**Hand-over after the customer visit: sheet loading station**

The customer equips sheet-metal workshops and looks after them. It wants 60 hand-guided pneumatic manipulators a year. Each stands on its own column and has a vacuum tool that picks up a flat steel sheet and turns it upright. One operator does what now takes two.

**Load:** 50 kg of dry sheet, up to 1220 x 820 mm, gripped within 100 mm of its middle.

**Working area**
- The sheet's middle must reach 2.2 m from the column's centre, with stations all round it.
- Stacks stand on trestles, so top sheets lie 0.3 to 1.2 m above the floor.
- Roof clearance is 3.3 m. The foot must fit a 450 mm square on a concrete floor.
- The whole machine must stay under 350 kg, the limit of the customer's van lift.

**Supply:** dry air at 6 bar from a G1/2 line. There is no electricity at the stations.

**Safety**
- The grip must hold twice the load, flat and upright, and keep the sheet for five minutes after the air fails, as EN 13155 asks of vacuum lifters.
- No wrong lever may drop a hanging sheet.
- A parked arm must withstand a 30 N sideways push at the sheet.
- Setting a sheet down may take no more than 60 N of hand force.

**Upkeep:** the customer's fitters erect and repair the machines on site with hand tools. They want bearings, seals and valves that any dealer stocks. They also want places on the tool for their own supports, on M8 bolts.

**Our side:** this is work for our steel fabrication shop. Sixty machines can't carry moulds or press tools, and our lathes take nothing longer than a metre.

---

**1. What the sheet asks of the arm**

A 50 kg sheet weighs 490 N. At full reach it pulls at 2.7 m from the column. I estimate arm and tool at 140 kg with a mean lever of 1.7 m. Together that is 490 x 2.7 + 1370 x 1.7 = 3.7 kN·m, so I size column and first swivel for 4 kN·m.

The tool must lie beside its support to turn a sheet upright. The sheet's middle ends up 580 mm to one side, a moment of 285 N·m. A rope balancer can't resist that and would hang askew. The arm has to be rigid.

**2. Lifting without tipping the tool**

Two parallel links of 1200 mm keep the elbow head level. At 30 degrees each way they give 2 x 1200 x sin 30 = 1200 mm of travel. Link, elbow head (160) and forearm (812) put the tool's post 2172 mm out at level and 2011 mm at both ends of the lift.

The links are 82.55 mm square tube with 3 mm walls in S355. With the forearm out sideways, about 1.3 kN·m twists the pair. Each box sees 640,000 / (2 x 79.55² x 3) = 17 MPa, which an open channel would not manage.

The pins stand 188 mm apart. Each carries two sealed double-row 3206 bearings, 102 mm between centres. The sideways case loads a bearing with 1300 / 2 / 0.102 = 6.4 kN. At the turret's upper pin the lift adds about 3.8 kN, which makes 10 kN against 20.4 kN static.

**3. Balancing with air**

A counterweight for the empty arm alone would need about 210 kg at 622 mm behind the pivot. That breaks the mass limit, and it can't change when a sheet comes on. I leave a hole there for a trim weight and let air do the work.

- I estimate 145 to 165 kg on the links' ends, sheet included. With the links' own weight that makes 1.8 to 2.0 kN·m.
- A 160 mm cylinder with a 40 mm rod pulls 9.4 kN at 5 bar. On a 320 mm tail this gives 3.0 kN·m.
- A 125 mm cylinder gives 1.8 kN·m, which leaves no reserve.
- The cylinder stands almost upright, so the pressure needed stays within 3% of its value at level.
- The sheet is worth 490 x 1.2 / 603 = 1 bar. Two regulators therefore hold an empty and a loaded pressure, about 2.2 and 3.2 bar, set on site. A sealed limiter stops at 3.5 bar.

**4. Column and three free swivels**

The column is 165.1 x 3.5 mm tube. At 4 kN·m it sees 57 MPa and leans 0.25 degrees. A 114.3 x 3.6 mm tube would lean 0.74 degrees, and the arm would drift downhill. The 400 mm square base has six M16 anchors. The worst pulls about 4000 / (2 x 0.365) = 5.5 kN.

Each swivel has two opposed taper roller bearings and a slotted nut: 30216 at the column, 30212 at the elbow, 30210 at the wrist. The column's spindle is hollow and carries a rotary union, so the turret turns without end. At the elbow the cones slide on by hand, and the forearm comes off under one nut.

The finished column is too long for our lathes, and welding shrinks its flange. The first swivel's spigot therefore has 0.8 mm of play there, and six M12 bolts clamp the joint.

Each swivel has a short-stroke brake cylinder. At 6 bar it pushes 1140 N. At 152 mm radius and a friction of 0.7 the column brake holds about 120 N·m. Elbow and wrist should hold about 95 and 45.

**5. Grip and reserve**

Four 125 mm cups pull 4 x 660 = 2640 N at -60 kPa. Upright, a friction of 0.5 leaves 1320 N, or 2.7 times the sheet. Two cups would leave 1.3 times. With the sheet 100 mm off centre, the worst cup carries about 155 N of its 330 N.

The beam holds only 1.8 litres of vacuum, good for about a minute at a leak of 1 l/min. The upper link is a closed box already, so I weld it airtight for another 7.4 litres. With the cups that is 9.4 litres, which would last only 4.2 minutes for a sheet that is 100 mm off centre and part-way through the tilt. So a second 3 litre air vessel hangs on the turret as a vacuum tank, and a tee joins it to the upper link's tube. That makes 12.4 litres. From -78 kPa down to the slipping point at -22 kPa, 12.4 x 56 / 101 = 6.9 litres may leak in: 6.9 minutes for a centred, upright sheet.

**6. Turning the sheet upright**

A cylinder of bore 80 and stroke 150 works a 106 mm crank. A quarter turn needs 106 x √2 = 150 mm. At its weaker end it gives about 165 N·m. The sheet needs at most 490 x 0.165 = 81 N·m. Pilot check valves at the ports hold any angle. An upright sheet that reaches past the post clears this cylinder by 16 mm.

**7. Letting go only on purpose**

Release takes two levers at once. The cups are vented only when two more things are true:
- Feeler valves at opposite corners find their spring plungers pushed in.
- The lift's air is below 2.4 bar.

A hanging sheet keeps the plungers out. Four springs of about 10 N and two valve springs of 4 N ask for just under 50 N at the handle. If vacuum or air fails, a blocking valve screwed to the lift cylinder locks the lift and a whistle sounds.

The handle is 850 mm tall and carries two control boxes, each with a grip lever, because the lift moves it through 1200 mm.

**8. How the pieces are made**

- Plates (S235 mostly): laser or plasma cut, some bent, most of them welded.
- Tubes: sawn and drilled; the handle's two are bent. Link bosses are bored through after welding, so both bearings line up.
- Housings, spindles, pins and caps: turned in S355, C45 or S235. The spindles' flanges are separate rings welded on, which saves turning them from thick bar.
- Cabinet, door and control covers: 1.5 mm DC01, cut and bent.
- Bought: cylinders, valves, ejector, cups, plungers, bearings, seals, buffers, two air vessels, the plate at the tilt lever and conduit.

The air tubes for everything beyond the links run in one 28.5 mm conduit from the cabinet through lower link and forearm, with free loops at the joints.

**9. Order of assembly**

1. Weld and paint the frames, with seats and threads masked.
2. Build the column and wrist swivels on the bench; set the nuts and grease them.
3. Anchor and level the column. Plug its air tube into the union while the swivel hangs above, then bolt down swivel, turret and cheeks.
4. Pin on the links, then fit the lift cylinder and elbow head.
5. Slide the forearm's spindle up through the elbow and set its nut. Hang wrist and post.
6. Fit tilt shaft, crank, cylinder, guard and handle, then beam, bars and cups.
7. Fit cabinet, vessel and vacuum tank, and draw in the conduit with slack for full travel.
8. Test for leaks, set the pressures upward from zero, try release on a hanging sheet, and hang 125% of the load on the arm with its lift locked, since the limiter won't raise that much.

For service, the cabinet door lifts off, control covers come off without disturbing a tube, and three swivels have grease nipples.

**10. Check against the brief**

The model that follows still lacks two things that it needs: creep near the floor and locking pins. Both hold up its release, as do the open points below and the trial of the pullers.

- 50 kg, 1220 x 820 mm, flat to upright: the tilt of 90 degrees is met. The lift needs 3.0 to 3.4 bar by estimate, close below the limiter's 3.5, so it isn't shown. The arm must be weighed with the locking pins fitted and the limiter's setting worked out from that, then tested.
- Reach 2.2 m: met, 2.56 m at the ends of the lift.
- Top sheets at 0.3 to 1.2 m: met, cups from 0.24 to 1.44 m.
- Stations all round: met, the first swivel has no stop.
- One operator: all levers but the inlet valve's are on the handle; to be tried.
- Roof 3.3 m: met, 3.0 m with the arm fully up.
- Foot 450 mm: met, 400 mm. The customer must tell us the concrete's strength and thickness, for 5.5 kN at an anchor.
- Mass 350 kg: met by estimate; 268 kg from the sections, perhaps 308 kg with everything fitted, and under 8 kg more with creep valves and locking pins. To be weighed.
- Twofold grip: met flat by calculation, at -60 kPa 3.3 with the sheet 100 mm off centre. Upright, 2.1 is too close on an assumed friction of 0.5 to count as shown. Part-way through the tilt the worst cup would fall to about 1.8. It needs twofold there too, so the vacuum switch signals only beyond -70 kPa: 1.8 x 70 / 60 = 2.1. The friction must be measured on real sheet before release; if it is lower, larger cups are needed.
- Five minutes without air: met by calculation at a leak of 1 l/min, 6.9 minutes for a centred, upright sheet and 6.5 part-way through the tilt. One that is 100 mm off centre has about 6.2 minutes upright and 5.5 part-way through the tilt, where it would have 4.2 without the vacuum tank: 4.2 x 12.4 / 9.4 = 5.5. The whistle tells the operator to set the sheet down. Each machine is to be tested, and may leak at most 5.5 / 5 = 1.1 l/min.
- No drop by a wrong lever: met by the logic for dry sheet gripped within 100 mm of its middle, to be tested; any other sheet can still slide off if it is tilted by mistake.
- Parked arm, 30 N: a push at the far edge of an off-centre sheet needs about 105, 65 and 40 N·m at column, elbow and wrist, against about 120, 95 and 45. To be tested; if the wrist slips, its brake needs a larger cylinder. Missed after an air failure, once the vessel's reserve is used up, for want of the locking pins.
- Set-down under 60 N: open. The springs ask for just under 50 N, but each 1% of error in the empty pressure adds 2.2 x 0.01 x 603 / 1.2 = 11 N, and the lift cylinder's friction adds more. Both are to be worked out before release, then tested.
- 6 bar, G1/2, no electricity: met, with a G1/2 inlet and no electric part. Can the line give 700 l/min?
- Dealer spares: met for the taper bearings, the seals and the common valves. Missed for the ball bearings with snap rings and the vacuum valve on its manifold, which may have to be ordered. Would the customer keep a set of these in stock?
- Hand tools: met for erection and most repairs; missed for the bearings that are pressed into links and swivels or onto the tilt shaft, which need a puller or a press. I send screw pullers worked by spanner with the machines, after a trial on each of these seats.
- M8 places for supports: met, two bare bars on the beam with four 9 mm holes.
- 60 a year without moulds or press tools: met, we only cut, bend, turn and weld. The longest turned piece is 233 mm, against a metre.

Trade-offs and open hazards:
- The cups stop 240 mm above the floor, because the handle is then at 125 mm. A low pallet can't be emptied.
- Oily or far off-centre sheet must be carried flat. Tilted by mistake it would slide off, so a plate at the tilt lever allows only dry sheet gripped within 100 mm of its middle, and nobody beside or under it while it turns. That doesn't prevent the mistake: if the customer will carry either kind, the tilt lever needs a lock.
- Nothing stops an upright or half-turned sheet from meeting the floor before the lift's lowest point. It could land on a foot, so unless the tool is flat, cam valves must slow the lift's descent to a creep near the floor, from a height to be worked out.
- The brakes need air; after a failure they live on the vessel's reserve. Once that is used up a push can swing the arm, so each swivel needs a hand-set locking pin for parking, whose place, guide and size are to be worked out. The arm must be lowered first, while the reserve still works the release: fully raised, its elbow is 2.7 m up.
- Elbow and wrist each leave a 40 degree sector unused.

design.py (build123d, millimetres) builds the pieces and their assembly, and ends with product, the parts list, where each made piece names the folder of its shop programs. Its other words: bodies: what moves as one, the first standing still; joins: how the copies of a body hold; joints: a tree, each at 0 in the pose drawn; stops: copies that meet at the end of a range; loops: pins that close a linkage; followers: pushed along until they touch; cables: drawn only; order: each copy with the way it comes from, and how far; show: about six seconds of the product at work; stands: false if it is held, hung or bolted down; mounted: what a wall, door or bench holds; carries: the load of its use; yearly: how many are made in a year; spec: the ratings, loads, sizes and flows of such a product; drives: what moves each axis; tools: tool points with their payload. Part 1 of 5:

FILE: design.py
"""Air-balanced column manipulator with a tilting four-cup vacuum tool for sheet metal."""

import math
from contextlib import contextmanager
from typing import NamedTuple

from build123d import *


# Stock sheet and plate
T1, T3, T5, T6, T8, T10, T13, T16, T19, T25 = 1.52, 3.04, 4.76, 6.35, 7.94, 9.53, 12.7, 15.88, 19.05, 25.4
PITCH = {4: 0.7, 5: 0.8, 6: 1, 8: 1.25, 10: 1.5, 12: 1.75, 16: 2}
CLEAR = {4: 4.5, 5: 5.5, 6: 6.6, 8: 9, 10: 11, 12: 13.5, 16: 18}
G18, G14, G38, G12, G34 = 9.73, 13.16, 16.66, 20.96, 26.44  # ISO 228 pipe threads G1/8, G1/4, G3/8, G1/2 and G3/4
PITCH.update({G18: 0.907, G14: 1.337, G38: 1.337, G12: 1.814, G34: 1.814})
LEAD_IN, THICK_BEND = 1, 9  # thin sheet is bent on a radius of its thickness
SHAFT_FIT, HOUSING_FIT = 0.02, 0.03  # interference of the taper bearings' seats, m5 and N7
SLIDE_FIT, SPIGOT_PLAY = -0.02, 0.1  # a g6 seat, on which a cone slides by hand; the play of pilots and welded collars
NIPPLE_THREAD = 8  # depth of the grease nipples' M6


def circle_of(diameter, count, start=0):
    return [(diameter / 2 * math.cos(a), diameter / 2 * math.sin(a)) for a in (math.radians(start + 360 * k / count) for k in range(count))]


def corners(dx, dy, x=0, y=0):
    return [(x + i * dx / 2, y + j * dy / 2) for i, j in ((-1, -1), (1, -1), (1, 1), (-1, 1))]


def tan(degrees):
    return math.tan(math.radians(degrees))


SWIVEL_POSE, LIFT_POSE, ELBOW_POSE, WRIST_POSE, TILT_POSE = 19.5, 4.4, -24.5, 9, -4
LIFT_RANGE, TURN_RANGE = 30, 160  # each way from level, and from in line
DEAD_SIN, DEAD_COS = math.sin(math.radians(180 - TURN_RANGE)), math.cos(math.radians(180 - TURN_RANGE))


class Buffer(NamedTuple):
    """Polyurethane, 80 Shore A. A pair on the two sides of a lug ends the turn of a swivel."""

    d: float
    length: float
    thread: float

    @property
    def reach(self):
        return T13 / 2 + self.length


ELBOW_BUFFER = Buffer(25, 30, 6)  # the rated sheet at 0.5 m/s brings 10 J: 29% of squeeze at 2.8 kN
WRIST_BUFFER = Buffer(30, 20, 8)  # the rated sheet at 1 rad/s brings 16 J: 37% of squeeze at 6 kN
BUFFER_STUD, BUFFER_PLATE = 6, 2

# Base and column
BASE, BASE_R = 400, 20
BASE_HOLE = 150  # drains the column
ANCHOR_PITCH, LEVEL_CIRCLE = 330, 414
ANCHOR_CORNERS = corners(ANCHOR_PITCH, ANCHOR_PITCH)
ANCHOR_SIDES = circle_of(ANCHOR_PITCH, 4)
LEVEL_HOLES = circle_of(LEVEL_CIRCLE, 4, 45)
GUSSET_FOOT, GUSSET_TOP, GUSSET_H, GUSSET_NOTCH = 108, 26, 268, 30
COLUMN_D, COLUMN_TOP = 165.1, 1310
COLUMN_WALL = 3.5
COLUMN_L = COLUMN_TOP - 2 * T16
SERVICE_SIDE = -40  # the air inlet faces this far round from +y
INLET_Z, INLET_D, INLET_OUT, INLET_IN = 1100, 28.575, 22, 10  # G1/2 socket
FLANGE_D, FLANGE_BORE = 230, 152
FLANGE_CHAMFER = 4  # takes the weld on the mating face, which is dressed flush
COLUMN_PLAY = 0.8  # of the swivel's spigot in the column's flange, whose bore the weld shrinks and pulls oval by up to 0.3
FLANGE_HOLES = circle_of(200, 6, 0)
DISC_D, DISC_Z = 348, 1363.5


# Swivels: a spindle with a welded flange in two opposed taper roller bearings, set by a slotted nut
class Taper(NamedTuple):
    bore: float
    od: float
    width: float
    cone: float
    cup: float
    roller: float
    rollers: int
    angle: float
    lean: float
    apex: float


class LockNut(NamedTuple):
    """DIN 981 slotted nut, its DIN 5406 washer, and the spindle's slot for the washer's tab."""

    d: float
    h: float
    pitch: float
    notch_w: float
    notch_deep: float
    washer_d: float
    washer_t: float
    teeth: int
    tab_w: float
    tab_deep: float
    slot: float


class Swivel(NamedTuple):
    """Heights run from the flange's outer face into the housing."""

    bearing: Taper
    flange_d: float
    flange_t: float
    holes: list
    pilot: float
    collar: float
    mouth: float
    seal_d: float
    seal_w: float
    span: float
    nut: LockNut
    fit: float = SHAFT_FIT
    grease_plate: float = 0

    @property
    def seat(self):
        return self.bearing.bore + self.fit

    @property
    def near(self):
        return self.mouth + self.seal_w + 5

    @property
    def far(self):
        return self.near + self.span

    @property
    def end(self):
        return self.far + self.grease_plate + self.nut.washer_t + self.nut.h + 3

    @property
    def slot_floor(self):
        return self.bearing.bore / 2 - self.nut.tab_deep - 2.6


KM16 = LockNut(105, 15, 2, 8, 3.5, 112, 1.75, 19, 10, 3.5, 12.7)
KM12 = LockNut(80, 11, 2, 7, 3, 86, 1.5, 17, 8, 2.5, 9.525)
KM10 = LockNut(70, 11, 1.5, 6, 2.5, 74, 1.25, 13, 6, 2.5, 7.938)
PILOT, PILOT_H, CENTRE_HOLE = 25, 5, 10
B30216 = Taper(80, 140, 28.25, 26, 22, 14, 21, 16, 14.2, -203)  # ISO 355
B30212 = Taper(60, 110, 23.75, 22, 19, 12, 19, 15, 13.2, -169)
B30210 = Taper(50, 90, 21.75, 20, 17, 9.5, 20, 16, 14.1, -128)
A1 = Swivel(B30216, 215, 16, circle_of(194, 6, 30), 70, 125, 18, 110, 12, 170, KM16, grease_plate=T3)
A3 = Swivel(B30212, 140, T19, [], 0, 92, 30, 90, 12, 116, KM12, fit=SLIDE_FIT)  # its load turns with the spindle, so the cones slide on, and the forearm comes off under one nut
A4 = Swivel(B30210, 186, 11, circle_of(158, 6, 30), PILOT, 75, 13, 70, 10, 82, KM10)
A1_HOUSING_D, A3_HOUSING_D, A4_HOUSING_D = 158, 126, 121
A1_NIPPLE_Z, A4_NIPPLE_Z, GREASE_GAP = 88, 81, 0.5  # grease goes in between the bearings, and a plate keeps it in the column's lower one
A1_HOLLOW, A1_HOLLOW_DEEP, AIR_BORE, PORT_DEEP = 45, 195, 19.05, 14  # the air tube rises through the first spindle from a G1/2 union

# Short-stroke brake cylinders, ISO 21287 bore 50
BRAKE_BORE, BRAKE_E, BRAKE_L, BRAKE_ROD, BRAKE_ROD_OUT, BRAKE_PORT, BRAKE_GRID = 50, 65.5, 60, 16, 8, 8.2, 46.5
BRAKE_GROOVES = 28  # between the two sensor grooves of each side
BRAKE_THREAD = 16  # depth of the body's M8 and the rod's M10
PAD_D, PAD_L, SHORT_PAD_L, PAD_HEX, PAD_NECK = 32, 44, 36, 17, 8
PAD_CORE, PAD_TREAD, PAD_STUD = 22, 6, 14
A1_BRAKE_R, A3_BRAKE_R = 152, 120

# Turret
FOOT_Z, FOOT_D, FOOT_TAIL_R, FOOT_NOSE, FOOT_NOSE_W = 1483, 232, 55, 186, 70
BARREL_Z, BARREL_TOP = FOOT_Z + T13, 2000
HEAD, HEAD_R, HEAD_PITCH, JACK_PITCH = 234, 15, 194, 100
HEAD_HOLE = 150
TANK_TUBE_AT, TANK_TUBE_HOLE = (30, -45), 14  # the tube to the vacuum tank rises from the barrel here
HEAD_HOLES = corners(HEAD_PITCH, HEAD_PITCH) + circle_of(HEAD_PITCH, 4)
JACK_HOLES = corners(HEAD_PITCH, JACK_PITCH)
CHEEK_Z, CHEEK_TOP, CHEEK_W, CHEEK_CHAMFER = BARREL_TOP + 2 * T13, 2483, 152, 12
CHEEK_IN = 65
CHEEK_OUT = CHEEK_IN + T13
PIVOT_Z, PIVOT_GAP = 2345, 188
CLEVIS_X, CLEVIS_Z, CLEVIS_R, RIB_IN, RIB_H, RIB_KNEE = 305, 1532, 28, 21, 100, 130
BULKHEAD_D, BULKHEAD_HOLE = COLUMN_D - 2 * COLUMN_WALL, 50  # inside the barrel, it takes the thrust of the ribs' tips
WEB_X, WEB_H, WEB_NOTCH, WEB_FLOOR = -40, 95, 100, 30


class Ball(NamedTuple):
    """A sealed ball bearing. Its snap ring lies against the housing, out of which it stands proud."""

    bore: float
    od: float
    width: float
    rows: int
    ball: float
    proud: float


B3206, B6007 = Ball(30, 62, 23.8, 2, 8, 5), Ball(35, 62, 14, 1, 8, 3.8)  # ISO 15
SNAP_D, SNAP_T, END_FLOAT = 67.7, 1.7, 0.2  # ISO 464 snap ring, and the play between two of them

# Parallelogram
LINK, LINK_W = 1200, 82.55
LINK_WALL = 3
LINK_NOSE, LINK_BEVEL = 48, 32  # the bevel faces up on the upper link
UPPER_BACK, LOWER_BACK = 130, 115
LINK_HOSE_X, LINK_DRAIN = (-237, -1003), (-1055, 22)
TANK_PORT_X = 45  # the upper link is welded airtight, as a vacuum tank of 7.4 l; its G1/8 port vents it during welding
TAIL_FRONT, TAIL_BACK, TAIL_H, TAIL_R = 272, 675, 100, 35
TAIL_PIN_X, WEIGHT_HOLE_X, WEIGHT_HOLE = 320, 622, 22
TAIL_OUT = LINK_W / 2 + T13
SHIM_D, SHIM_T = 42, 2  # DIN 988 rings, chosen in steps of 0.1 to suit the welded cheeks
LINK_STACK = 2 * (CHEEK_IN - SHIM_T)
BOSS_D, BOSS_L, BOSS_HOLE, BOSS_BORE = 72, LINK_STACK - 2 * B3206.proud - END_FLOAT, 72.2, B3206.od - 0.015  # M7, bored right through after welding
PIN_HOLE, PIN_D, PIN_THREAD = 30, 29.97, 18  # f7, blackened so that it keeps its size
SPACER_D, SPACER_BORE = 38.1, 30.2
CAP_D, TAIL_CAP_D, CAP_T = 56, 46, 4
CAP_SPIGOT = 3
CLEVIS_HALF = RIB_IN + T10 + 0.2  # the clevis pin's caps clamp on the pin and leave the ribs free

# Elbow head, from its lower pin
ELBOW_X, ELBOW_DROP, ELBOW_DISC_D, ELBOW_TOP = 160, 59, 274, 156
ELBOW_DISC_HOLES = circle_of(250, 16)
ELBOW_FLOOR = T8 - ELBOW_DROP
ELBOW_CHEEK = [(-238, ELBOW_FLOOR), (30, ELBOW_FLOOR), (48, -25), (48, 212), (32, 228), (-36, 228), (-48, 216), (-48, 152), (-84, 118), (-238, 118)]
TIE_D = 19.05
SHELF_Z, SHELF_FROM, SHELF_TO = 45, 25, 74
ELBOW_CAP_T = 14
ELBOW_CAP_POCKET = [(100, -3), (100, 8)]
ELBOW_CAP_HOLES = circle_of(118, 3, 0)
STOP_R, STOP_DROP, STOP_BLOCK_W, STOP_TENON = 153, 14.5, 26, 4  # a block outside the brake's track carries the buffers, and a wedge on the forearm meets them
STOP_EAR_L, STOP_EAR_W = 160, 70  # the block is let into this ear of the disc, and welded from above

# Forearm, from the underside of the elbow disc
FORE, FORE_W, FORE_BACK, KNEE_X, KNEE_ANGLE = 812, 76.2, 72, 746, 30
FORE_WALL = LINK_WALL
FORE_TOP = -A3.mouth
FORE_Z = FORE_TOP - FORE_W / 2
KNEE_L = (FORE - KNEE_X) / math.cos(math.radians(KNEE_ANGLE))
LEG_Z = FORE_Z - (FORE - KNEE_X) * tan(KNEE_ANGLE)
ROOT_PLATE, KNEE_PLATE_X, FORE_HOSE_X = 172, 618, -98
KNEE_SLOT = (80, 38)
FORE_PAD_W, FORE_DRAIN_X, FORE_DRAIN_D = 108, -15, 6
ANGLE_X, ANGLE_L, ANGLE_W, ANGLE_H = 50, 118, 92, 32

# Wrist, from the top of the post's flange
WRIST_DROP, WRIST_TOP, WRIST_FLANGE_T = 298, 130, 12
LEG_L = LEG_Z + WRIST_DROP - WRIST_TOP - T13
WRIST_SPIGOT, WRIST_RECESS = 100, 4
WRIST_JACKS = [p for p in circle_of(158, 6) if abs(p[1]) > 1]
RING_D, RING_Z, RING_W, GROOVE_W, GROOVE_DEEP, GROOVE_FLANK = 146, 60, 24, 20, 9, 35  # the shoe comes free at a friction of up to 0.7
PEG_D, PEG_R, PEG_SIDE, PEG_Z, PEG_EAR_W = 25.4, 107, 250, 33.5, 52  # a peg in an ear of the post's flange meets the buffers of a lug behind the housing
PEG_FLAT = PEG_R * DEAD_SIN - WRIST_BUFFER.reach
PEG_AT, PEG_TOP = circle_of(2 * PEG_R, 1, PEG_SIDE), PEG_Z + WRIST_BUFFER.d / 2
PEG_FLAT_H = WRIST_BUFFER.d + 3
STOP_LUG_R, STOP_LUG_ROOT = 98, 56  # out to the buffers' axis, and across the lug at the housing
PEG_L = PEG_TOP + T13 - 3  # plug welded from below, and filleted on top where the bright flange leaves room
TONGUE_L, TONGUE_W, UPRIGHT_H = 180, 80, 112
TONGUE_RIB_L, TONGUE_RIB_H, TONGUE_RIB_Y = 138, 26, 25
SHOE_L, SHOE_HEX, SHOE_HEX_L, SHOE_D, SHOE_TIP, SHOE_STUD = 44, 19.05, 9, 18.6, 10, 13

# Post and tilt unit
POST_W, TILT_DROP = 76.2, 835
POST_WALL = 4
TILT_HOUSING_D, TILT_STACK = 76.2, 104
TILT_HOUSING_L = TILT_STACK - 2 * B6007.proud - END_FLOAT
TILT_BORE, TILT_SEAT = B6007.od + 0.01, B6007.bore + 0.01  # H7 and k5: only the inner rings are tight
POST_COPE = 18  # the saddle's horns end this far above the tilt axis
ARM_W, ARM_WALL, ARM_Z, ARM_FROM, ARM_TO = 38.1, 3, -160, -134, 28
ARM_GUSSET, ARM_GUSSET_TO = 24, 20
TILT_X, TILT_Y, TILT_PIVOT_Z = -122, (POST_W + ARM_W) / 2, -197
LUG_W, ARM_PIN_D = 32, 16
CRANK, CRANK_HUB_R, CRANK_BOSS_R = 106, 34, 22  # a quarter turn takes the cylinder's whole stroke
CRANK_Y = CRANK * math.sqrt(0.5)
CRANK_PIN_D, CRANK_COLLAR_D, CRANK_COLLAR, CRANK_PIN_THREAD, PIN_WASHER_D = 20, 28, 6, 21, 30
KEY_W, KEY_H, KEY_L, KEY_DEEP, KEYWAY_HUB = 10, 8, 25, 5, 3.3  # DIN 6885 B for a shaft of 35
TILT_SPACER_D, TILT_SPACER_BORE, SHAFT_WASHER_D, SHAFT_THREAD = 43, 35.2, 50, 24
TOOL_FLANGE_D, TOOL_FLANGE_X, TOOL_FLANGE_T = 132, 54, 14
TOOL_COLLAR = 46
TOOL_HOLES = circle_of(104, 8, 22.5)
GUARD_R, GUARD_LEFT, GUARD_RIGHT, GUARD_FOOT = 213, -168, -50, 4
GUARD_WING_Y, GUARD_WING_Z = 100, 150  # the left wall runs back between the handle and the crank, 25 clear of all that moves and of the upright sheet
GUARD_BACK = -POST_W / 2 - 2 * T1
GUARD_TAB_Z, GUARD_TAB_W, GUARD_TAB_L, GUARD_TAB_SCREW = 107, 22, 42, 30
GUARD_SCREW, GUARD_SLEEVE = (-56, 87), 10
FRAME_TOP, FRAME_WEB, FRAME_L, FRAME_W = -553, 72, 210, 72
FRAME_X = GUARD_LEFT - GUARD_SLEEVE - T3
FRAME_SCREW = (-57, -617)

# Handle
HANDLE_X, HANDLE_Z, HANDLE_H, HANDLE_D = -330, -650, 824, 25.4
HANDLE_W, HANDLE_R, HANDLE_WALL = 275, 63.5, 2
HANDLE_GAP = HANDLE_W - HANDLE_D
STRUT_W, STRUT_WALL, STRUT_Z, RAIL_H = 44.45, 3, -528, 56
STRUT_L = -POST_W / 2 - T10 - HANDLE_X - T10 / 2
STRUT_FLANGE = (60, 104)
STRUT_HOLES = corners(32, 78)
BACKING_PLATE, PLUG_WELDS, PLUG_WELD_D = (56, 104), [(0, -15), (0, 15)], 12  # a tapped plate inside the post
BOX_H, BOX_DEEP, BOX_Z = 206, 55, (-382, -920)
BOX_W, PANEL_ARM = 130, 24
TILT_PLATE, TILT_PLATE_X = (45, 32), 38  # beside the tilt lever
LEVER_HOLES, LEVER_THREAD = [(0, 33 * k) for k in (-1.5, -0.5, 0.5, 1.5)], 12
STANDOFF_HOLES = [(0, -84), (0, 84)]
BOX_HOSE_Y, BOX_HOSE_Z, BOX_BOOT = -40, 33, 28

# Vacuum tool
BEAM_W, BEAM_END, BEAM_RIB_L, BEAM_RIB_H = 50.8, 1000, 28, 36
BEAM_WALL = 3
SLEEVE_D, SLEEVE_WALL = 15.875, 3.4  # sleeves keep the bar bolts from crushing the beam
BEAM_X = TOOL_FLANGE_X + TOOL_FLANGE_T + T13
BAR_X, BAR_L, BAR_W, BAR_R, BAR_BOLT, CUP_Z = (255, 350, 810, 914), 500, 62, 10, 11, 213
CUP_D, CUP_HEX_H, CUP_H = 125, 6, 22
SPARE_HOLE = 9
STEM_L, STEM_STROKE = 68, 6  # spring plungers carry the cups; upright, a sheet that reaches past the post stays 16 clear of the tilt cylinder
STEM_D, STEM_BORE, STEM_HEX, STEM_HEAD, STEM_THREAD, STEM_COLLAR_D, STEM_COLLAR_T = 12, 6, 19, 16, 10, 50, 3
GUIDE_D, GUIDE_OUT, STEM_SHOULDER, STEM_SHANK = 16, 15, 18, 26  # the plunger's sleeve is threaded M16 x 1
GUIDE_END = STEM_L - STEM_HEAD - STEM_STROKE
FEELER_Y, FEELER_W, FEELER_T, FEELER_H, FEELER_SCREWS, FEELER_PIN, FEELER_GAP, FEELER_TRAVEL = 22, 34, 16, 21, 24, 5, 2, 4.5  # valves behind two bars feel their plungers' collars
FEELER_TIP = STEM_L - STEM_HEAD - FEELER_GAP - T5
TUBE_CLIP_X, TUBE_CLIP_Z, TUBE_CLIP_OUT, TUBE_PAIR = (450, 730), 80, 5, 4.6  # clips hold their two tubes behind the beam and the bars
MANIFOLD_X, MANIFOLD_L, MANIFOLD_W, MANIFOLD_SCREWS = 482, 66, 24, 40
RIVET_HOLE, RIVET_HEAD = 6, 0.5  # M4 rivet nuts in the beam
TANK_HOLE, TANK_SEAL_D, TANK_SEAL_T, TANK_SEAL_SEAT = 6, 16, 1.5, 0.7  # the beam is welded airtight, and opens into the vacuum valve as a tank of 1.8 l
SHEET, SHEET_AT, SHEET_SKEW = (1220, 820), (720, -46), -1
SHEET_Y = BEAM_W / 2 + T8 + STEM_L + CUP_HEX_H + CUP_H

# Cabinet and air vessel
CABINET_W, CABINET_H, CABINET_DEEP, CABINET_Z, CABINET_Y = 270, 330, 159, 1761, 90
DOOR_GAP, DOOR_DEEP, LOCK_X = 3, 16, 95
CABINET_LIP, HINGE_PITCH, HINGE_IN, HINGE_PIN_L, LOCK_HOLE, LOCK_SCREWS = 18, 220, 6, 14, 16.5, 48
REGULATOR_Y, REGULATOR_DEEP, REGULATOR_THREAD = (61, -66), 82, 16
ROOF_HOSE, ROOF_LIFT_HOSE, FLOOR_HOSE = (0, 72), (108, 130), (-20, 95)  # across, and out from the back
ROOF_PILOT = (108, 100)
KEEPER_X, KEEPER_W, KEEPER_L, KEEPER_SCREWS, KEEPER_IN = 50, 44, 42, 24, 18  # it reaches over the shut door, which then can't be lifted off
BRACKET_W, BRACKET_H, BRACKET_WINDOW, BRACKET_WINDOWS = 130, 290, 74, [(0, -50), (0, 74)]
BRACKET_LEG = CABINET_Y - math.sqrt((COLUMN_D / 2) ** 2 - (BRACKET_W / 2 - T6) ** 2)
CABINET_HOLES, TUBE_HOLES, TUBE_HOLE = corners(70, 260), [(0, -112), (0, 12)], 22
VALVE_PLATE = (228, 300)
FILTER_AT, BOOSTER_AT, DISTRIBUTOR_AT, LOWERING_AT = (70, -15), (-77, -100), (4, -50), (-66, -38)
FILTER_W, FILTER_OUT, FILTER_DRAIN = 54, 48, 107  # the bowl hangs 24 off the plate and can drop 40; its drain tube leaves through the floor
DRAIN_AT, DRAIN_HOLE = (FILTER_AT[0], T1 + T6 + FILTER_OUT), 12
VALVE_AT = {job: (side * (57 + 22 * k), 104) for side, jobs in ((-1, ("set-down", "load", "selector")), (1, ("trip", "warning", "priority"))) for k, job in enumerate(jobs)}
UNIT_AT = {"ejector": (-11, 78), "grip": (11, 78)}
LOGIC_AT = {job: (-60, 36 - 24 * k) for k, job in enumerate(("ready", "shuttle", "and"))}
FILTER_SCREWS, BOOSTER_SCREWS, DISTRIBUTOR_SCREWS, VALVE_SCREWS, LOGIC_SCREWS, LOWERING_SCREWS = 72, 80, 57, 74, 56, 76
VALVE_HOLES = ([(x + side * pitch / 2, y) for (x, y), pitch in ((FILTER_AT, FILTER_SCREWS), (LOWERING_AT, LOWERING_SCREWS), *[(at, LOGIC_SCREWS) for at in LOGIC_AT.values()]) for side in (-1, 1)]
               + [(x, y + side * pitch / 2) for (x, y), pitch in ((BOOSTER_AT, BOOSTER_SCREWS), (DISTRIBUTOR_AT, DISTRIBUTOR_SCREWS), *[(at, VALVE_SCREWS) for at in (VALVE_AT | UNIT_AT).values()]) for side in (-1, 1)])
VESSEL_D, VESSEL_Y, VESSEL_Z, VESSEL_L, VESSEL_DOME = 105, 182, 1556, 402, 30
VESSEL_LUG_Z, VESSEL_LUG_W, VESSEL_LUG_OUT, VESSEL_SCREW, VESSEL_TUBE = (1602, 1893), 76, 124, (26, 106), 16
TANK_TURN, TANK_RISE, TANK_TEE_AT, TANK_TEE_REACH, TANK_HEX_H = -45, 20, (52, -53, 2120), 16, 8  # a second vessel, upside down, adds 3 l to the upper link's vacuum

# Conduit, and the holes of its grommets
MAIN_HOSE, HANDLE_HOSE, BRANCH_HOSE, THIN_HOSE = 28.5, 21.2, 17, 12
MAIN_HOLE, HANDLE_HOLE, BRANCH_HOLE, THIN_HOLE = 38, 29, 25, 20
CLIP_OUT, SMALL_CLIP_OUT = 22, 15
POST_CLIP_Z, POST_TEE_Z, LOW_CLIP_Z, BEAM_CLIP_X = (-93, -314), (-159, -262, -471), -666, (180, 582)
STRUT_CLIPS, STRUT_CLIP_TURN, STRUT_CLIP_OUT = [(-108, -10), (-224, 8)], 25, 16
FORE_TEE_Z, VACUUM_TEE_AT = -182, (826, -42, -10)
TIE_Z, TIE_HOSES = (105, 200), (55, -51)  # cable ties hold the tilt cylinder's tubes to a tie rod


# Tie-rod cylinders, from the pin at their rear
class Ram(NamedTuple):
    bore: float
    stroke: float
    side: float
    grid: float
    tie: float
    foot: float
    rear: float
    front: float
    piston: float
    boss_d: float
    boss_l: float
    rod: float
    thread: float
    nut: float
    port: float
    spare: float

    @property
    def barrel(self):
        return self.stroke + self.piston

    @property
    def top(self):
        return self.foot + self.rear + self.barrel + self.front


class RodEnd(NamedTuple):
    bore: float
    ball: float
    ball_w: float
    eye: float
    eye_w: float
    length: float
    neck: float
    flats: float
    thread_l: float


LIFT_RAM = Ram(160, 320, 176, 140, 14, 40, 45, 45, 45, 65, 20, 40, 30, 15, G34, 0.1)  # its cushioned ends stop the lift
TILT_RAM = Ram(80, 150, 94, 70, 10, 22, 40, 28, 36, 45, 16, 25, 20, 10, G38, 0.07)  # its cushioned ends stop the tilt
LIFT_EYE = RodEnd(30, 50.8, 37, 70, 25, 110, 40, 41, 51)  # ISO 12240-4
TILT_EYE = RodEnd(20, 34.93, 25, 46, 18, 77, 27.5, 30, 33)
FORK_W, FORK_GAP = 48, T19 + 0.4
CRANK_X = TILT_X + TILT_EYE.ball_w / 2 + CRANK_COLLAR


def lift_span(angle):
    """From the lift cylinder's lower pin to the tail pin: across and up."""
    return TAIL_PIN_X * math.cos(math.radians(angle)) - CLEVIS_X, PIVOT_Z - TAIL_PIN_X * math.sin(math.radians(angle)) - CLEVIS_Z


def tilt_span(angle):
    """From the tilt cylinder's upper pin to the crank pin: across and up."""
    return CRANK * math.cos(math.radians(45 + angle)) - TILT_Y, CRANK * math.sin(math.radians(45 + angle)) - TILT_DROP - TILT_PIVOT_Z


LIFT_SHUT, LIFT_NOW = math.hypot(*lift_span(LIFT_RANGE)), math.hypot(*lift_span(LIFT_POSE))
TILT_SHUT, TILT_NOW = math.hypot(*tilt_span(0)), math.hypot(*tilt_span(TILT_POSE))


# Sections of the turned pieces: (diameter, height), outside and inside, from the low end up
def rod(d, z0, z1, edge=0.5):
    return [(d - 2 * edge, z0), (d, z0 + edge), (d, z1 - edge), (d - 2 * edge, z1)]


def bore(d, z0, z1, edge=0.5):
    return [(d + 2 * edge, z0), (d, z0 + edge), (d, z1 - edge), (d + 2 * edge, z1)]


def spindle_outside(s):
    b, collar = s.bearing, s.collar - SPIGOT_PLAY
    pilot = [(s.pilot - SPIGOT_PLAY - 1, -PILOT_H), (s.pilot - SPIGOT_PLAY, 0.5 - PILOT_H), (s.pilot - SPIGOT_PLAY, 0.5)] if s.pilot else []
    return [*pilot, *rod(collar, 0.5, s.flange_t + 1), (s.seal_d, s.flange_t + 1), (s.seal_d, s.near - 5), (s.seal_d - 2, s.near - 2.5), (b.bore + 12, s.near - 2.5), (b.bore + 12, s.near),
            (s.seat, s.near), (s.seat, s.near + b.cone + 1), (b.bore - 1, s.near + b.cone + 3), (b.bore - 1, s.far - b.cone - 3), (s.seat, s.far - b.cone - 1),
            (s.seat, s.far - 3), (b.bore - 3, s.far - 3), (b.bore - 3, s.far + 1), (b.bore, s.far + 1), (b.bore, s.end - 1.5), (b.bore - 3, s.end)]


def welded_flange(d, t, collar):
    """Its bore is bevelled from both sides, and welded through."""
    return rod(d, 0, t), bore(collar, 0, t, round(0.37 * t))


def housing_inside(s, top):
    b, seat = s.bearing, s.bearing.od - HOUSING_FIT
    return [(seat + 1.6, s.mouth), (seat, s.mouth + 0.8), (seat, s.near + b.width), (b.od - 12, s.near + b.width),
            (b.od - 12, s.far - b.width), (seat, s.far - b.width), (seat, top - 0.8), (seat + 1.6, top)]


def sleeve(d, inside, length):
    return rod(d, 0, length, 0.3), bore(inside, 0, length, 0.3)


def pin_outside(half, draw=0.5):
    return rod(PIN_D, CAP_SPIGOT + draw - half, half - CAP_SPIGOT - draw, LEAD_IN)


def cap_section(d):
    head = 17.92  # ISO 10642 M8
    return [(PIN_D - 1.2, -CAP_SPIGOT), (PIN_D - 0.2, 0.5 - CAP_SPIGOT), (PIN_D - 0.2, 0), (d, 0), (d, CAP_T - 1), (d - 2, CAP_T)], [(CLEAR[8], -CAP_SPIGOT), (CLEAR[8], CAP_T - (head - CLEAR[8]) / 2), (head, CAP_T)]


FLANGE_SEAT = [(FLANGE_BORE + 2 * FLANGE_CHAMFER, 0), (FLANGE_BORE, FLANGE_CHAMFER), (FLANGE_BORE, T16 - LEAD_IN), (FLANGE_BORE + 2 * LEAD_IN, T16)]
A1_STEP, A1_END, A3_END = FOOT_Z - COLUMN_TOP - T16, A1.far + A1.grease_plate, A3.mouth + ELBOW_TOP
A1_NECK, A1_SPIGOT = FLANGE_BORE - SPIGOT_PLAY, FLANGE_BORE - COLUMN_PLAY
SWIVEL_HOUSING = ([*rod(A1_HOUSING_D, A1.mouth, A1_STEP), (A1_NECK, A1_STEP), (A1_NECK, A1_STEP + T16 - 2), (A1_SPIGOT, A1_STEP + T16 - 1), (A1_SPIGOT, A1_END - LEAD_IN), (A1_SPIGOT - 2 * LEAD_IN, A1_END)],
                  housing_inside(A1, A1_END))
ELBOW_HOUSING = rod(A3_HOUSING_D, A3.mouth, A3_END), housing_inside(A3, A3_END)
GROOVE_FLOOR = GROOVE_W - 2 * GROOVE_DEEP * tan(GROOVE_FLANK)
RING_GROOVE = [(RING_D, RING_Z - GROOVE_W / 2), (RING_D - 2 * GROOVE_DEEP, RING_Z - GROOVE_FLOOR / 2), (RING_D - 2 * GROOVE_DEEP, RING_Z + GROOVE_FLOOR / 2), (RING_D, RING_Z + GROOVE_W / 2)]
WRIST_END = WRIST_TOP + WRIST_RECESS - 0.5
WRIST_HOUSING = ([(A4_HOUSING_D - 1, A4.mouth), (A4_HOUSING_D, A4.mouth + 0.5), (A4_HOUSING_D, RING_Z - RING_W / 2), (RING_D, RING_Z - RING_W / 2), *RING_GROOVE, (RING_D, RING_Z + RING_W / 2),
                  (A4_HOUSING_D, RING_Z + RING_W / 2), (A4_HOUSING_D, WRIST_TOP - WRIST_FLANGE_T), *rod(A4.flange_d, WRIST_TOP - WRIST_FLANGE_T, WRIST_TOP),
                  (WRIST_SPIGOT - 0.1, WRIST_TOP), (WRIST_SPIGOT - 0.1, WRIST_END - 0.5), (WRIST_SPIGOT - 1.1, WRIST_END)], housing_inside(A4, WRIST_END))
ELBOW_CAP = [(B30212.od - 1.1, -3), (B30212.od - 0.1, -2.5), (B30212.od - 0.1, 0), (A3_HOUSING_D, 0), (A3_HOUSING_D, ELBOW_CAP_T - 2), (A3_HOUSING_D - 4, ELBOW_CAP_T)]
SWIVEL_FLANGE, WRIST_SPINDLE_FLANGE, TOOL_FLANGE = welded_flange(A1.flange_d, A1.flange_t, A1.collar), welded_flange(A4.flange_d, A4.flange_t, A4.collar), welded_flange(TOOL_FLANGE_D, TOOL_FLANGE_T, TOOL_COLLAR)
PAD_BEVEL = 4  # takes the weld of the elbow spindle on each side
LINK_BOSS = rod(BOSS_D, -BOSS_L / 2, BOSS_L / 2), bore(BOSS_BORE, -BOSS_L / 2, BOSS_L / 2)
TILT_HOUSING = rod(TILT_HOUSING_D, -TILT_HOUSING_L / 2, TILT_HOUSING_L / 2), bore(TILT_BORE, -TILT_HOUSING_L / 2, TILT_HOUSING_L / 2)
LINK_PIN, TAIL_PIN, CLEVIS_PIN = pin_outside(CHEEK_OUT), pin_outside(TAIL_OUT), pin_outside(CLEVIS_HALF, draw=0)
PIN_CAP, TAIL_CAP = cap_section(CAP_D), cap_section(TAIL_CAP_D)
BEARING_SPACER = sleeve(SPACER_D, SPACER_BORE, LINK_STACK - 2 * B3206.width)
TAIL_SPACER = sleeve(SPACER_D, SPACER_BORE, (LINK_W - LIFT_EYE.ball_w) / 2 - SHIM_T)
TILT_SPACER = sleeve(TILT_SPACER_D, TILT_SPACER_BORE, TILT_STACK - 2 * B6007.width)
CRANK_SPACER = sleeve(TILT_SPACER_D, TILT_SPACER_BORE, -TILT_STACK / 2 - CRANK_X - T25)
SHAFT_D, SHAFT_WAIST, SHAFT_END, SHAFT_FACE = B6007.bore - 0.05, TILT_STACK / 2 - B6007.width - 3, CRANK_X + 0.5, TOOL_FLANGE_X + TOOL_FLANGE_T
KEY_X, KEYWAY_ENDS = CRANK_X + T25 / 2, (CRANK_X - 1, CRANK_X + T25)
TILT_SHAFT = [(SHAFT_D - 1.6, SHAFT_END), (SHAFT_D, SHAFT_END + 0.8), (SHAFT_D, -TILT_STACK / 2 - 4), (TILT_SEAT, -TILT_STACK / 2 - 2), (TILT_SEAT, -SHAFT_WAIST - 2), (SHAFT_D, -SHAFT_WAIST),
              (SHAFT_D, SHAFT_WAIST), (TILT_SEAT, SHAFT_WAIST + 2), (TILT_SEAT, TILT_STACK / 2), (TILT_SPACER_D, TILT_STACK / 2), (TILT_SPACER_D, TOOL_FLANGE_X), *rod(TOOL_COLLAR - SPIGOT_PLAY, TOOL_FLANGE_X, SHAFT_FACE - 0.5),
              (PILOT - SPIGOT_PLAY, SHAFT_FACE - 0.5), (PILOT - SPIGOT_PLAY, SHAFT_FACE + PILOT_H - 0.5), (PILOT - SPIGOT_PLAY - 1, SHAFT_FACE + PILOT_H)]
CIRCLIP_20, CIRCLIP_16 = (19, 1.3, 1.2), (15.2, 1.1, 1)  # DIN 471 groove diameter, groove width, thickness


def circlip_end(d, clip, z):
    groove, width, _ = clip
    return [(d, z), (groove, z), (groove, z + width), (d, z + width), (d, z + 3.5), (d - 1, z + 4)]


CRANK_PIN_GROOVE, ARM_PIN_GROOVE = CRANK_COLLAR + TILT_EYE.ball_w + 0.1, FORK_W + 0.2
CRANK_PIN = [(CRANK_PIN_D - 1, -24.5), (CRANK_PIN_D - 0.02, -23.5), (CRANK_PIN_D - 0.02, 0), (CRANK_COLLAR_D, 0), (CRANK_COLLAR_D, CRANK_COLLAR - 2), (CRANK_COLLAR_D - 4, CRANK_COLLAR),
             (CRANK_PIN_D - 0.02, CRANK_COLLAR), *circlip_end(CRANK_PIN_D - 0.02, CIRCLIP_20, CRANK_PIN_GROOVE)]
ARM_PIN = [(22, -4), (22, 0), (ARM_PIN_D - 0.05, 0), *circlip_end(ARM_PIN_D - 0.05, CIRCLIP_16, ARM_PIN_GROOVE)]
BRAKE_SHOE = [(8, -SHOE_STUD), (10, 1 - SHOE_STUD), (10, -3), (7.8, -3), (7.8, 0), (24, 0), (24, SHOE_HEX_L), (SHOE_D, SHOE_HEX_L), (SHOE_D, SHOE_L - (SHOE_D - SHOE_TIP) / 2 / tan(GROOVE_FLANK)), (SHOE_TIP, SHOE_L)]
INLET_SOCKET = rod(INLET_D, -INLET_IN, INLET_OUT)

LOW, HIGH = (Align.CENTER, Align.CENTER, Align.MIN), (Align.CENTER, Align.CENTER, Align.MAX)
X, Y, Z = Vector(1, 0, 0), Vector(0, 1, 0), Vector(0, 0, 1)


def along(point, way, across=None):
    """A place at point whose z runs that way."""
    return Plane(point, x_dir=across, z_dir=way).location


def holes(points, d):
    with Locations(*points):
        Circle(d / 2, mode=Mode.SUBTRACT)


def drilled(places, d, deep):
    """Plain holes that run down the -z of each place."""
    with Locations(*places):
        Cylinder(d / 2, deep, align=HIGH, mode=Mode.SUBTRACT)


def tap_drill(thread):
    return round(thread - PITCH[thread], 1)


def tap_drill_depth(thread, deep):
    return math.ceil(deep + 3 * PITCH[thread])


def blind(places, d, deep):
    """Holes that end in the drill's point."""
    drilled(places, d, deep)
    with Locations(*[place * Pos(0, 0, -deep) for place in places]):
        Cone(0, d / 2, d / 2 / tan(59), align=HIGH, mode=Mode.SUBTRACT)


def tapped(places, thread, deep):
    """Blind threads, with the drill's run-out under them."""
    drilled(places, thread, deep)
    blind(places, tap_drill(thread), tap_drill_depth(thread, deep))


def turned(outside, inside=None):
    inside = inside or [(0, outside[0][1]), (0, outside[-1][1])]
    with BuildPart() as piece:
        with BuildSketch(Plane.XZ):
            Polygon(*[(d / 2, z) for d, z in outside + inside[::-1]], align=None)
        revolve(axis=Axis.Z)
    return piece.part


def hexagon(flats, z0, z1):
    with BuildPart() as prism:
        with BuildSketch(Plane.XY.offset(z0)):
            RegularPolygon(flats / 2, 6, major_radius=False)
        extrude(amount=z1 - z0)
    return prism.part


def box_tube(side, wall, x0, x1, start=0, end=0):
    """Square tube along x; each end is cut so that it moves tan(angle) x z along the tube."""
    with BuildPart() as tube:
        with BuildSketch(Plane.YZ.offset(x0 - side)):
            RectangleRounded(side, side, 2 * wall)
            RectangleRounded(side - 2 * wall, side - 2 * wall, wall, mode=Mode.SUBTRACT)
        extrude(amount=x1 - x0 + 2 * side)
        split(bisect_by=Plane((x0, 0, 0), z_dir=(1, 0, -tan(start))), keep=Keep.TOP)
        split(bisect_by=Plane((x1, 0, 0), z_dir=(1, 0, -tan(end))), keep=Keep.BOTTOM)
    return tube.part


def round_tube(d, wall, length):
    with BuildPart() as tube:
        Cylinder(d / 2, length, align=LOW)
        Cylinder(d / 2 - wall, length, align=LOW, mode=Mode.SUBTRACT)
    return tube.part


def flat(points, t):
    with BuildPart() as plate:
        with BuildSketch():
            Polygon(*points, align=None)
        extrude(amount=t, dir=Z)
    return plate.part


def round_plate(d, t, *groups):
    """groups: (points, diameter) of its holes."""
    with BuildPart() as plate:
        with BuildSketch():
            Circle(d / 2)
            for points, size in groups:
                holes(points, size)
        extrude(amount=t)
    return plate.part


def square_plate(length, width, r, t, *groups):
    with BuildPart() as plate:
        with BuildSketch():
            RectangleRounded(length, width, r) if r else Rectangle(length, width)
            for points, size in groups:
                holes(points, size)
        extrude(amount=t)
    return plate.part


def bend_radius(t):
    return THICK_BEND if t > T5 else t


def flange(span, reach, t, wider=0):
    """A square bend along x at the sheet's +y edge, and its wall up to reach."""
    r = bend_radius(t)
    with BuildPart() as wall:
        with BuildSketch(Plane.YZ):
            with Locations((0, r + t)):
                Circle(r + t)
                Circle(r, mode=Mode.SUBTRACT)
                Rectangle(r + t, r + t, align=(Align.MIN, Align.MAX), mode=Mode.INTERSECT)
        extrude(amount=span / 2, both=True)
        with Locations((0, r, r + t)):
            Box(span + 2 * wider, t, reach - r - t, align=(Align.CENTER, Align.MIN, Align.MIN))
    return wall.part


def tray(length, width, deep):
    with BuildPart() as box:
        Box(length - 4 * T1, width - 4 * T1, T1, align=LOW)
        for turn, span, out in ((0, length, width), (90, width, length), (180, length, width), (270, width, length)):
            with Locations(Rot(0, 0, turn) * Pos(0, out / 2 - 2 * T1)):
                add(flange(span - 4 * T1, deep, T1, wider=T1 - 0.2))
    return box.part


CENTRE = [(0, 0)]


# Base and column
def make_base_plate():
    return square_plate(BASE, BASE, BASE_R, T16, (CENTRE, BASE_HOLE), (ANCHOR_CORNERS + ANCHOR_SIDES, CLEAR[16]), (LEVEL_HOLES, 12))


def make_gusset():
    return flat([(GUSSET_NOTCH, 0), (GUSSET_FOOT, 0), (GUSSET_FOOT, 6), (GUSSET_TOP, GUSSET_H), (0, GUSSET_H), (0, GUSSET_NOTCH)], T10)


def make_column():
    with BuildPart() as column:
        add(round_tube(COLUMN_D, COLUMN_WALL, COLUMN_L))
        drilled([along((0, COLUMN_D / 2, INLET_Z - T16), Y)], INLET_D, 20)
    return column.part


def make_inlet_socket():
    return turned(INLET_SOCKET, [(G12, -INLET_IN), (G12, INLET_OUT)])


def make_column_flange():
    with BuildPart() as ring:
        add(turned([(FLANGE_D, 0), (FLANGE_D, T16)], FLANGE_SEAT))
        drilled([Pos(x, y, T16) for x, y in FLANGE_HOLES], CLEAR[12], T16)
    return ring.part


def grease_hole(place, wall):
    drilled([place], 6, NIPPLE_THREAD)
    drilled([place], tap_drill(6), wall + 1)


A1_NIPPLE, A4_NIPPLE = along((0, -A1_HOUSING_D / 2, A1_NIPPLE_Z), -Y), along((0, A4_HOUSING_D / 2, A4_NIPPLE_Z), Y)
A1_WALL, A4_WALL = (A1_HOUSING_D - B30216.od + 12) / 2, (A4_HOUSING_D - B30210.od + 12) / 2


def make_swivel_housing():
    with BuildPart() as housing:
        add(turned(*SWIVEL_HOUSING))
        grease_hole(A1_NIPPLE, A1_WALL)
    return housing.part


def make_grease_plate():
    return round_plate(B30216.od - 2 * GREASE_GAP, A1.grease_plate, (CENTRE, B30216.bore + 0.2))


def make_swivel_disc():
    return round_plate(DISC_D, T5, (CENTRE, A1_HOUSING_D + 0.4))


def spindle_flange(section, *groups):
    """groups: (points, diameter) of its holes."""
    t = section[0][-1][1]
    with BuildPart() as plate:
        add(turned(*section))
        for points, size in groups:
            drilled([Pos(x, y, t) for x, y in points], size, t)
    return plate.part


def make_swivel_flange():
    return spindle_flange(SWIVEL_FLANGE, (A1.holes, 10))


def spindle(s):
    with BuildPart() as shaft:
        add(turned(spindle_outside(s)))
        with Locations((0, 0, s.end)):
            Cone(0, CENTRE_HOLE / 2, CENTRE_HOLE / 2 / tan(30), align=HIGH, mode=Mode.SUBTRACT)
        with BuildSketch(Plane.XY.offset(s.far - 1)):  # slot for the washer's tab
            with Locations((s.slot_floor + s.nut.slot, 0)):
                SlotOverall(2 * s.nut.slot, s.nut.slot)
        extrude(amount=s.end - s.far + 1, mode=Mode.SUBTRACT)
    return shaft.part


def make_swivel_spindle():
    with BuildPart() as shaft:
        add(spindle(A1))
        drilled([Pos(0, 0, A1.end)], AIR_BORE, A1.end + PILOT_H)
        drilled([Pos(0, 0, A1.end)], G12, PORT_DEEP)
        drilled([along((0, 0, -PILOT_H), -Z)], A1_HOLLOW, A1_HOLLOW_DEEP)
    return shaft.part


# Turret
FOOT_BRAKE_HOLES = corners(BRAKE_GRID, BRAKE_GRID, -A1_BRAKE_R)


def make_foot_plate():
    lean = math.asin((FOOT_D / 2 - FOOT_TAIL_R) / CLEVIS_X)
    s, c = math.sin(lean), math.cos(lean)
    side = [(FOOT_D / 2 * s, FOOT_D / 2 * c), (CLEVIS_X + FOOT_TAIL_R * s, FOOT_TAIL_R * c)]
    with BuildPart() as plate:
        with BuildSketch():
            Circle(FOOT_D / 2)
            Polygon(*[(x, -y) for x, y in side], *side[::-1], align=None)
            with Locations((CLEVIS_X, 0)):
                Circle(FOOT_TAIL_R)
            RectangleRounded(FOOT_NOSE, FOOT_NOSE_W, 8, align=(Align.MAX, Align.CENTER))
            holes(CENTRE, A1.pilot)
            holes(A1.holes, CLEAR[10])
            holes(FOOT_BRAKE_HOLES, CLEAR[8])
        extrude(amount=T13)
    return plate.part


CLEVIS_AT = (CLEVIS_X, CLEVIS_Z - BARREL_Z)


def make_cylinder_rib():
    root, (x, z) = math.sqrt((COLUMN_D / 2) ** 2 - RIB_IN**2), CLEVIS_AT
    with BuildPart() as rib:
        with BuildSketch():
            Polygon((root + 10, 0), (x + CLEVIS_R, 0), (x + CLEVIS_R, z), (x, z), (x, z + CLEVIS_R), (RIB_KNEE, z + CLEVIS_R), (root + 12, RIB_H), (root, RIB_H), (root, 10), align=None)
            with Locations(CLEVIS_AT):
                Circle(CLEVIS_R)
            holes([CLEVIS_AT], PIN_HOLE)
        extrude(amount=T10)
    return rib.part


BARREL_HOLES = [(-1, CABINET_Z + z - BARREL_Z) for _, z in TUBE_HOLES] + [(1, CABINET_Z + TUBE_HOLES[1][1] - BARREL_Z)]


def make_barrel():
    with BuildPart() as barrel:
        add(round_tube(COLUMN_D, COLUMN_WALL, BARREL_TOP - BARREL_Z))
        drilled([along((0, side * COLUMN_D / 2, z), side * Y) for side, z in BARREL_HOLES], TUBE_HOLE, 20)
    return barrel.part


def make_bulkhead():
    return round_plate(BULKHEAD_D, T5, (CENTRE, BULKHEAD_HOLE))


def make_top_plate():
    return square_plate(HEAD, HEAD, HEAD_R, T13, (CENTRE, HEAD_HOLE), (HEAD_HOLES, 12))


def make_cheek_base():
    return square_plate(HEAD, HEAD, HEAD_R, T13, (HEAD_HOLES, CLEAR[12]), (JACK_HOLES, 10), ([TANK_TUBE_AT], TANK_TUBE_HOLE))


TURRET_PINS = [(0, PIVOT_Z - PIVOT_GAP - CHEEK_Z), (0, PIVOT_Z - CHEEK_Z)]


def make_turret_cheek():
    with BuildPart() as cheek:
        with BuildSketch() as outline:
            Rectangle(CHEEK_W, CHEEK_TOP - CHEEK_Z, align=(Align.CENTER, Align.MIN))
            chamfer(outline.vertices().group_by(Axis.Y)[-1], CHEEK_CHAMFER)
            holes(TURRET_PINS, PIN_HOLE)
        extrude(amount=T13)
    return cheek.part


def make_cheek_web():
    with BuildPart() as web:
        with BuildSketch():
            Rectangle(2 * CHEEK_IN, WEB_H, align=(Align.CENTER, Align.MIN))
            with Locations((0, WEB_H)):
                SlotOverall(2 * (WEB_H - WEB_FLOOR), WEB_NOTCH, rotation=90, mode=Mode.SUBTRACT)
        extrude(amount=T6)
    return web.part


def make_bridge():
    return square_plate(CHEEK_W - 2 * CHEEK_CHAMFER, 2 * CHEEK_IN, 0, T10)


def make_cabinet_bracket():
    with BuildPart() as bracket:
        add(square_plate(BRACKET_W - 2 * (THICK_BEND + T6), BRACKET_H, 0, T6, (CABINET_HOLES, 6), (TUBE_HOLES, TUBE_HOLE), (BRACKET_WINDOWS, BRACKET_WINDOW)))
        with Locations(*[Rot(0, 0, turn) * Pos(0, BRACKET_W / 2 - THICK_BEND - T6) for turn in (90, 270)]):
            add(flange(BRACKET_H, BRACKET_LEG, T6))
    return bracket.part


VESSEL_HOLES = [(side * VESSEL_SCREW[0], VESSEL_SCREW[1]) for side in (-1, 1)]


def make_vessel_lug():
    with BuildPart() as lug:
        with BuildSketch():
            RectangleRounded(VESSEL_LUG_W, VESSEL_LUG_OUT, 6, align=(Align.CENTER, Align.MIN))
            Circle(COLUMN_D / 2, mode=Mode.SUBTRACT)
            holes(VESSEL_HOLES, 6)
            holes([(0, VESSEL_SCREW[1] + 2)], VESSEL_TUBE)
        extrude(amount=T6)
    return lug.part


KEEPER_AT, KEEPER_HOLES = along((KEEPER_X, CABINET_H / 2, CABINET_DEEP - KEEPER_IN), Y, X), [(side * KEEPER_SCREWS / 2, 0) for side in (-1, 1)]

def make_cabinet():
    """Open towards +z; the lock's cam catches behind the lip."""
    with BuildPart() as cabinet:
        add(tray(CABINET_W, CABINET_H, CABINET_DEEP))
        with Locations((CABINET_W / 2, 0, CABINET_DEEP)):
            Box(2 * T1, CABINET_H, 2 * T1, align=HIGH, mode=Mode.SUBTRACT)
        with Locations(along((CABINET_W / 2, 0, CABINET_DEEP - 2 * T1), -X, -Y)):
            add(flange(CABINET_H - 8 * T1, CABINET_LIP, T1))
        drilled([Pos(x, y, T1) for x, y in CABINET_HOLES], CLEAR[6], T1)
        drilled([Pos(x, y, T1) for x, y in TUBE_HOLES], TUBE_HOLE, T1)
        drilled([along((-CABINET_W / 2, y, REGULATOR_DEEP), -X) for y in REGULATOR_Y], REGULATOR_THREAD + 0.5, T1)
        for (x, z), side, d in ((ROOF_HOSE, 1, MAIN_HOLE), (ROOF_LIFT_HOSE, 1, THIN_HOLE), (ROOF_PILOT, 1, THIN_HOLE), (FLOOR_HOSE, -1, BRANCH_HOLE), (DRAIN_AT, -1, DRAIN_HOLE)):
            drilled([along((x, side * CABINET_H / 2, z), side * Y)], d, T1)
        drilled([KEEPER_AT * Pos(x, y) for x, y in KEEPER_HOLES], RIVET_HOLE, T1)
    return cabinet.part


def make_door_keeper():
    with BuildPart() as keeper:
        with BuildSketch():
            with Locations((0, 8 - KEEPER_L / 2)):
                RectangleRounded(KEEPER_W, KEEPER_L, 4)
            holes(KEEPER_HOLES, CLEAR[4])
        extrude(amount=T3)
    return keeper.part


def make_door():
    with BuildPart() as door:
        add(tray(CABINET_W, CABINET_H, DOOR_DEEP))
        drilled([Pos(LOCK_X, 0, T1)], LOCK_HOLE, T1)
        drilled([Pos(LOCK_X, side * LOCK_SCREWS / 2, T1) for side in (-1, 1)], CLEAR[4], T1)
    return door.part


def make_valve_plate():
    return square_plate(*VALVE_PLATE, 6, T6, (CABINET_HOLES, CLEAR[6]), (TUBE_HOLES, TUBE_HOLE), (VALVE_HOLES, 4))


# Parallelogram
def link(back, bevel):
    with BuildPart() as tube:
        add(box_tube(LINK_W, LINK_WALL, -LINK - LINK_NOSE, back, start=bevel))
        drilled([along((x, LINK_W / 2, 0), Y) for x in (0, -LINK)], BOSS_HOLE, LINK_W)
    return tube.part


TANK_PORT = along((TANK_PORT_X, 0, -LINK_W / 2), -Z, -Y)


def make_upper_link():
    with BuildPart() as tube:
        add(link(UPPER_BACK, LINK_BEVEL))
        drilled([TANK_PORT], G18, LINK_WALL)
    return tube.part


def make_lower_link():
    with BuildPart() as tube:
        add(link(LOWER_BACK, -LINK_BEVEL))
        drilled([along((x, 0, -LINK_W / 2), -Z) for x in LINK_HOSE_X], MAIN_HOLE, LINK_WALL)
        drilled([along((*LINK_DRAIN, -LINK_W / 2), -Z)], 6, LINK_WALL)
    return tube.part


def end_plate(side, wall, t, vent=False):
    """Half a wall short all round, which leaves a corner for the weld."""
    return square_plate(side - wall, side - wall, 1.5 * wall, t, *[(CENTRE, 4)] * vent)


def make_link_end():
    return end_plate(LINK_W, LINK_WALL, T3)


def make_link_nose():
    return square_plate(LINK_W - LINK_WALL, (LINK_W - LINK_WALL) / math.cos(math.radians(LINK_BEVEL)), 1.5 * LINK_WALL, T3)


def make_link_boss():
    return turned(*LINK_BOSS)


def make_tail_plate():
    with BuildPart() as plate:
        with BuildSketch():
            with Locations(((TAIL_BACK - TAIL_FRONT) / 2, 0)):
                RectangleRounded(TAIL_FRONT + TAIL_BACK, TAIL_H, TAIL_R)
            holes(CENTRE, BOSS_HOLE)
            holes([(TAIL_PIN_X, 0)], PIN_HOLE)
            holes([(WEIGHT_HOLE_X, 0)], WEIGHT_HOLE)
        extrude(amount=T13)
    return plate.part


def pivot_pin(section):
    with BuildPart() as pin:
        add(turned(section))
        tapped([Pos(0, 0, section[-1][1]), along((0, 0, section[0][1]), -Z)], 8, PIN_THREAD)
    return pin.part


def make_link_pin():
    return pivot_pin(LINK_PIN)


def make_tail_pin():
    return pivot_pin(TAIL_PIN)


def make_clevis_pin():
    return pivot_pin(CLEVIS_PIN)


def make_pin_cap():
    return turned(*PIN_CAP)


def make_tail_cap():
    return turned(*TAIL_CAP)


def make_bearing_spacer():
    return turned(*BEARING_SPACER)
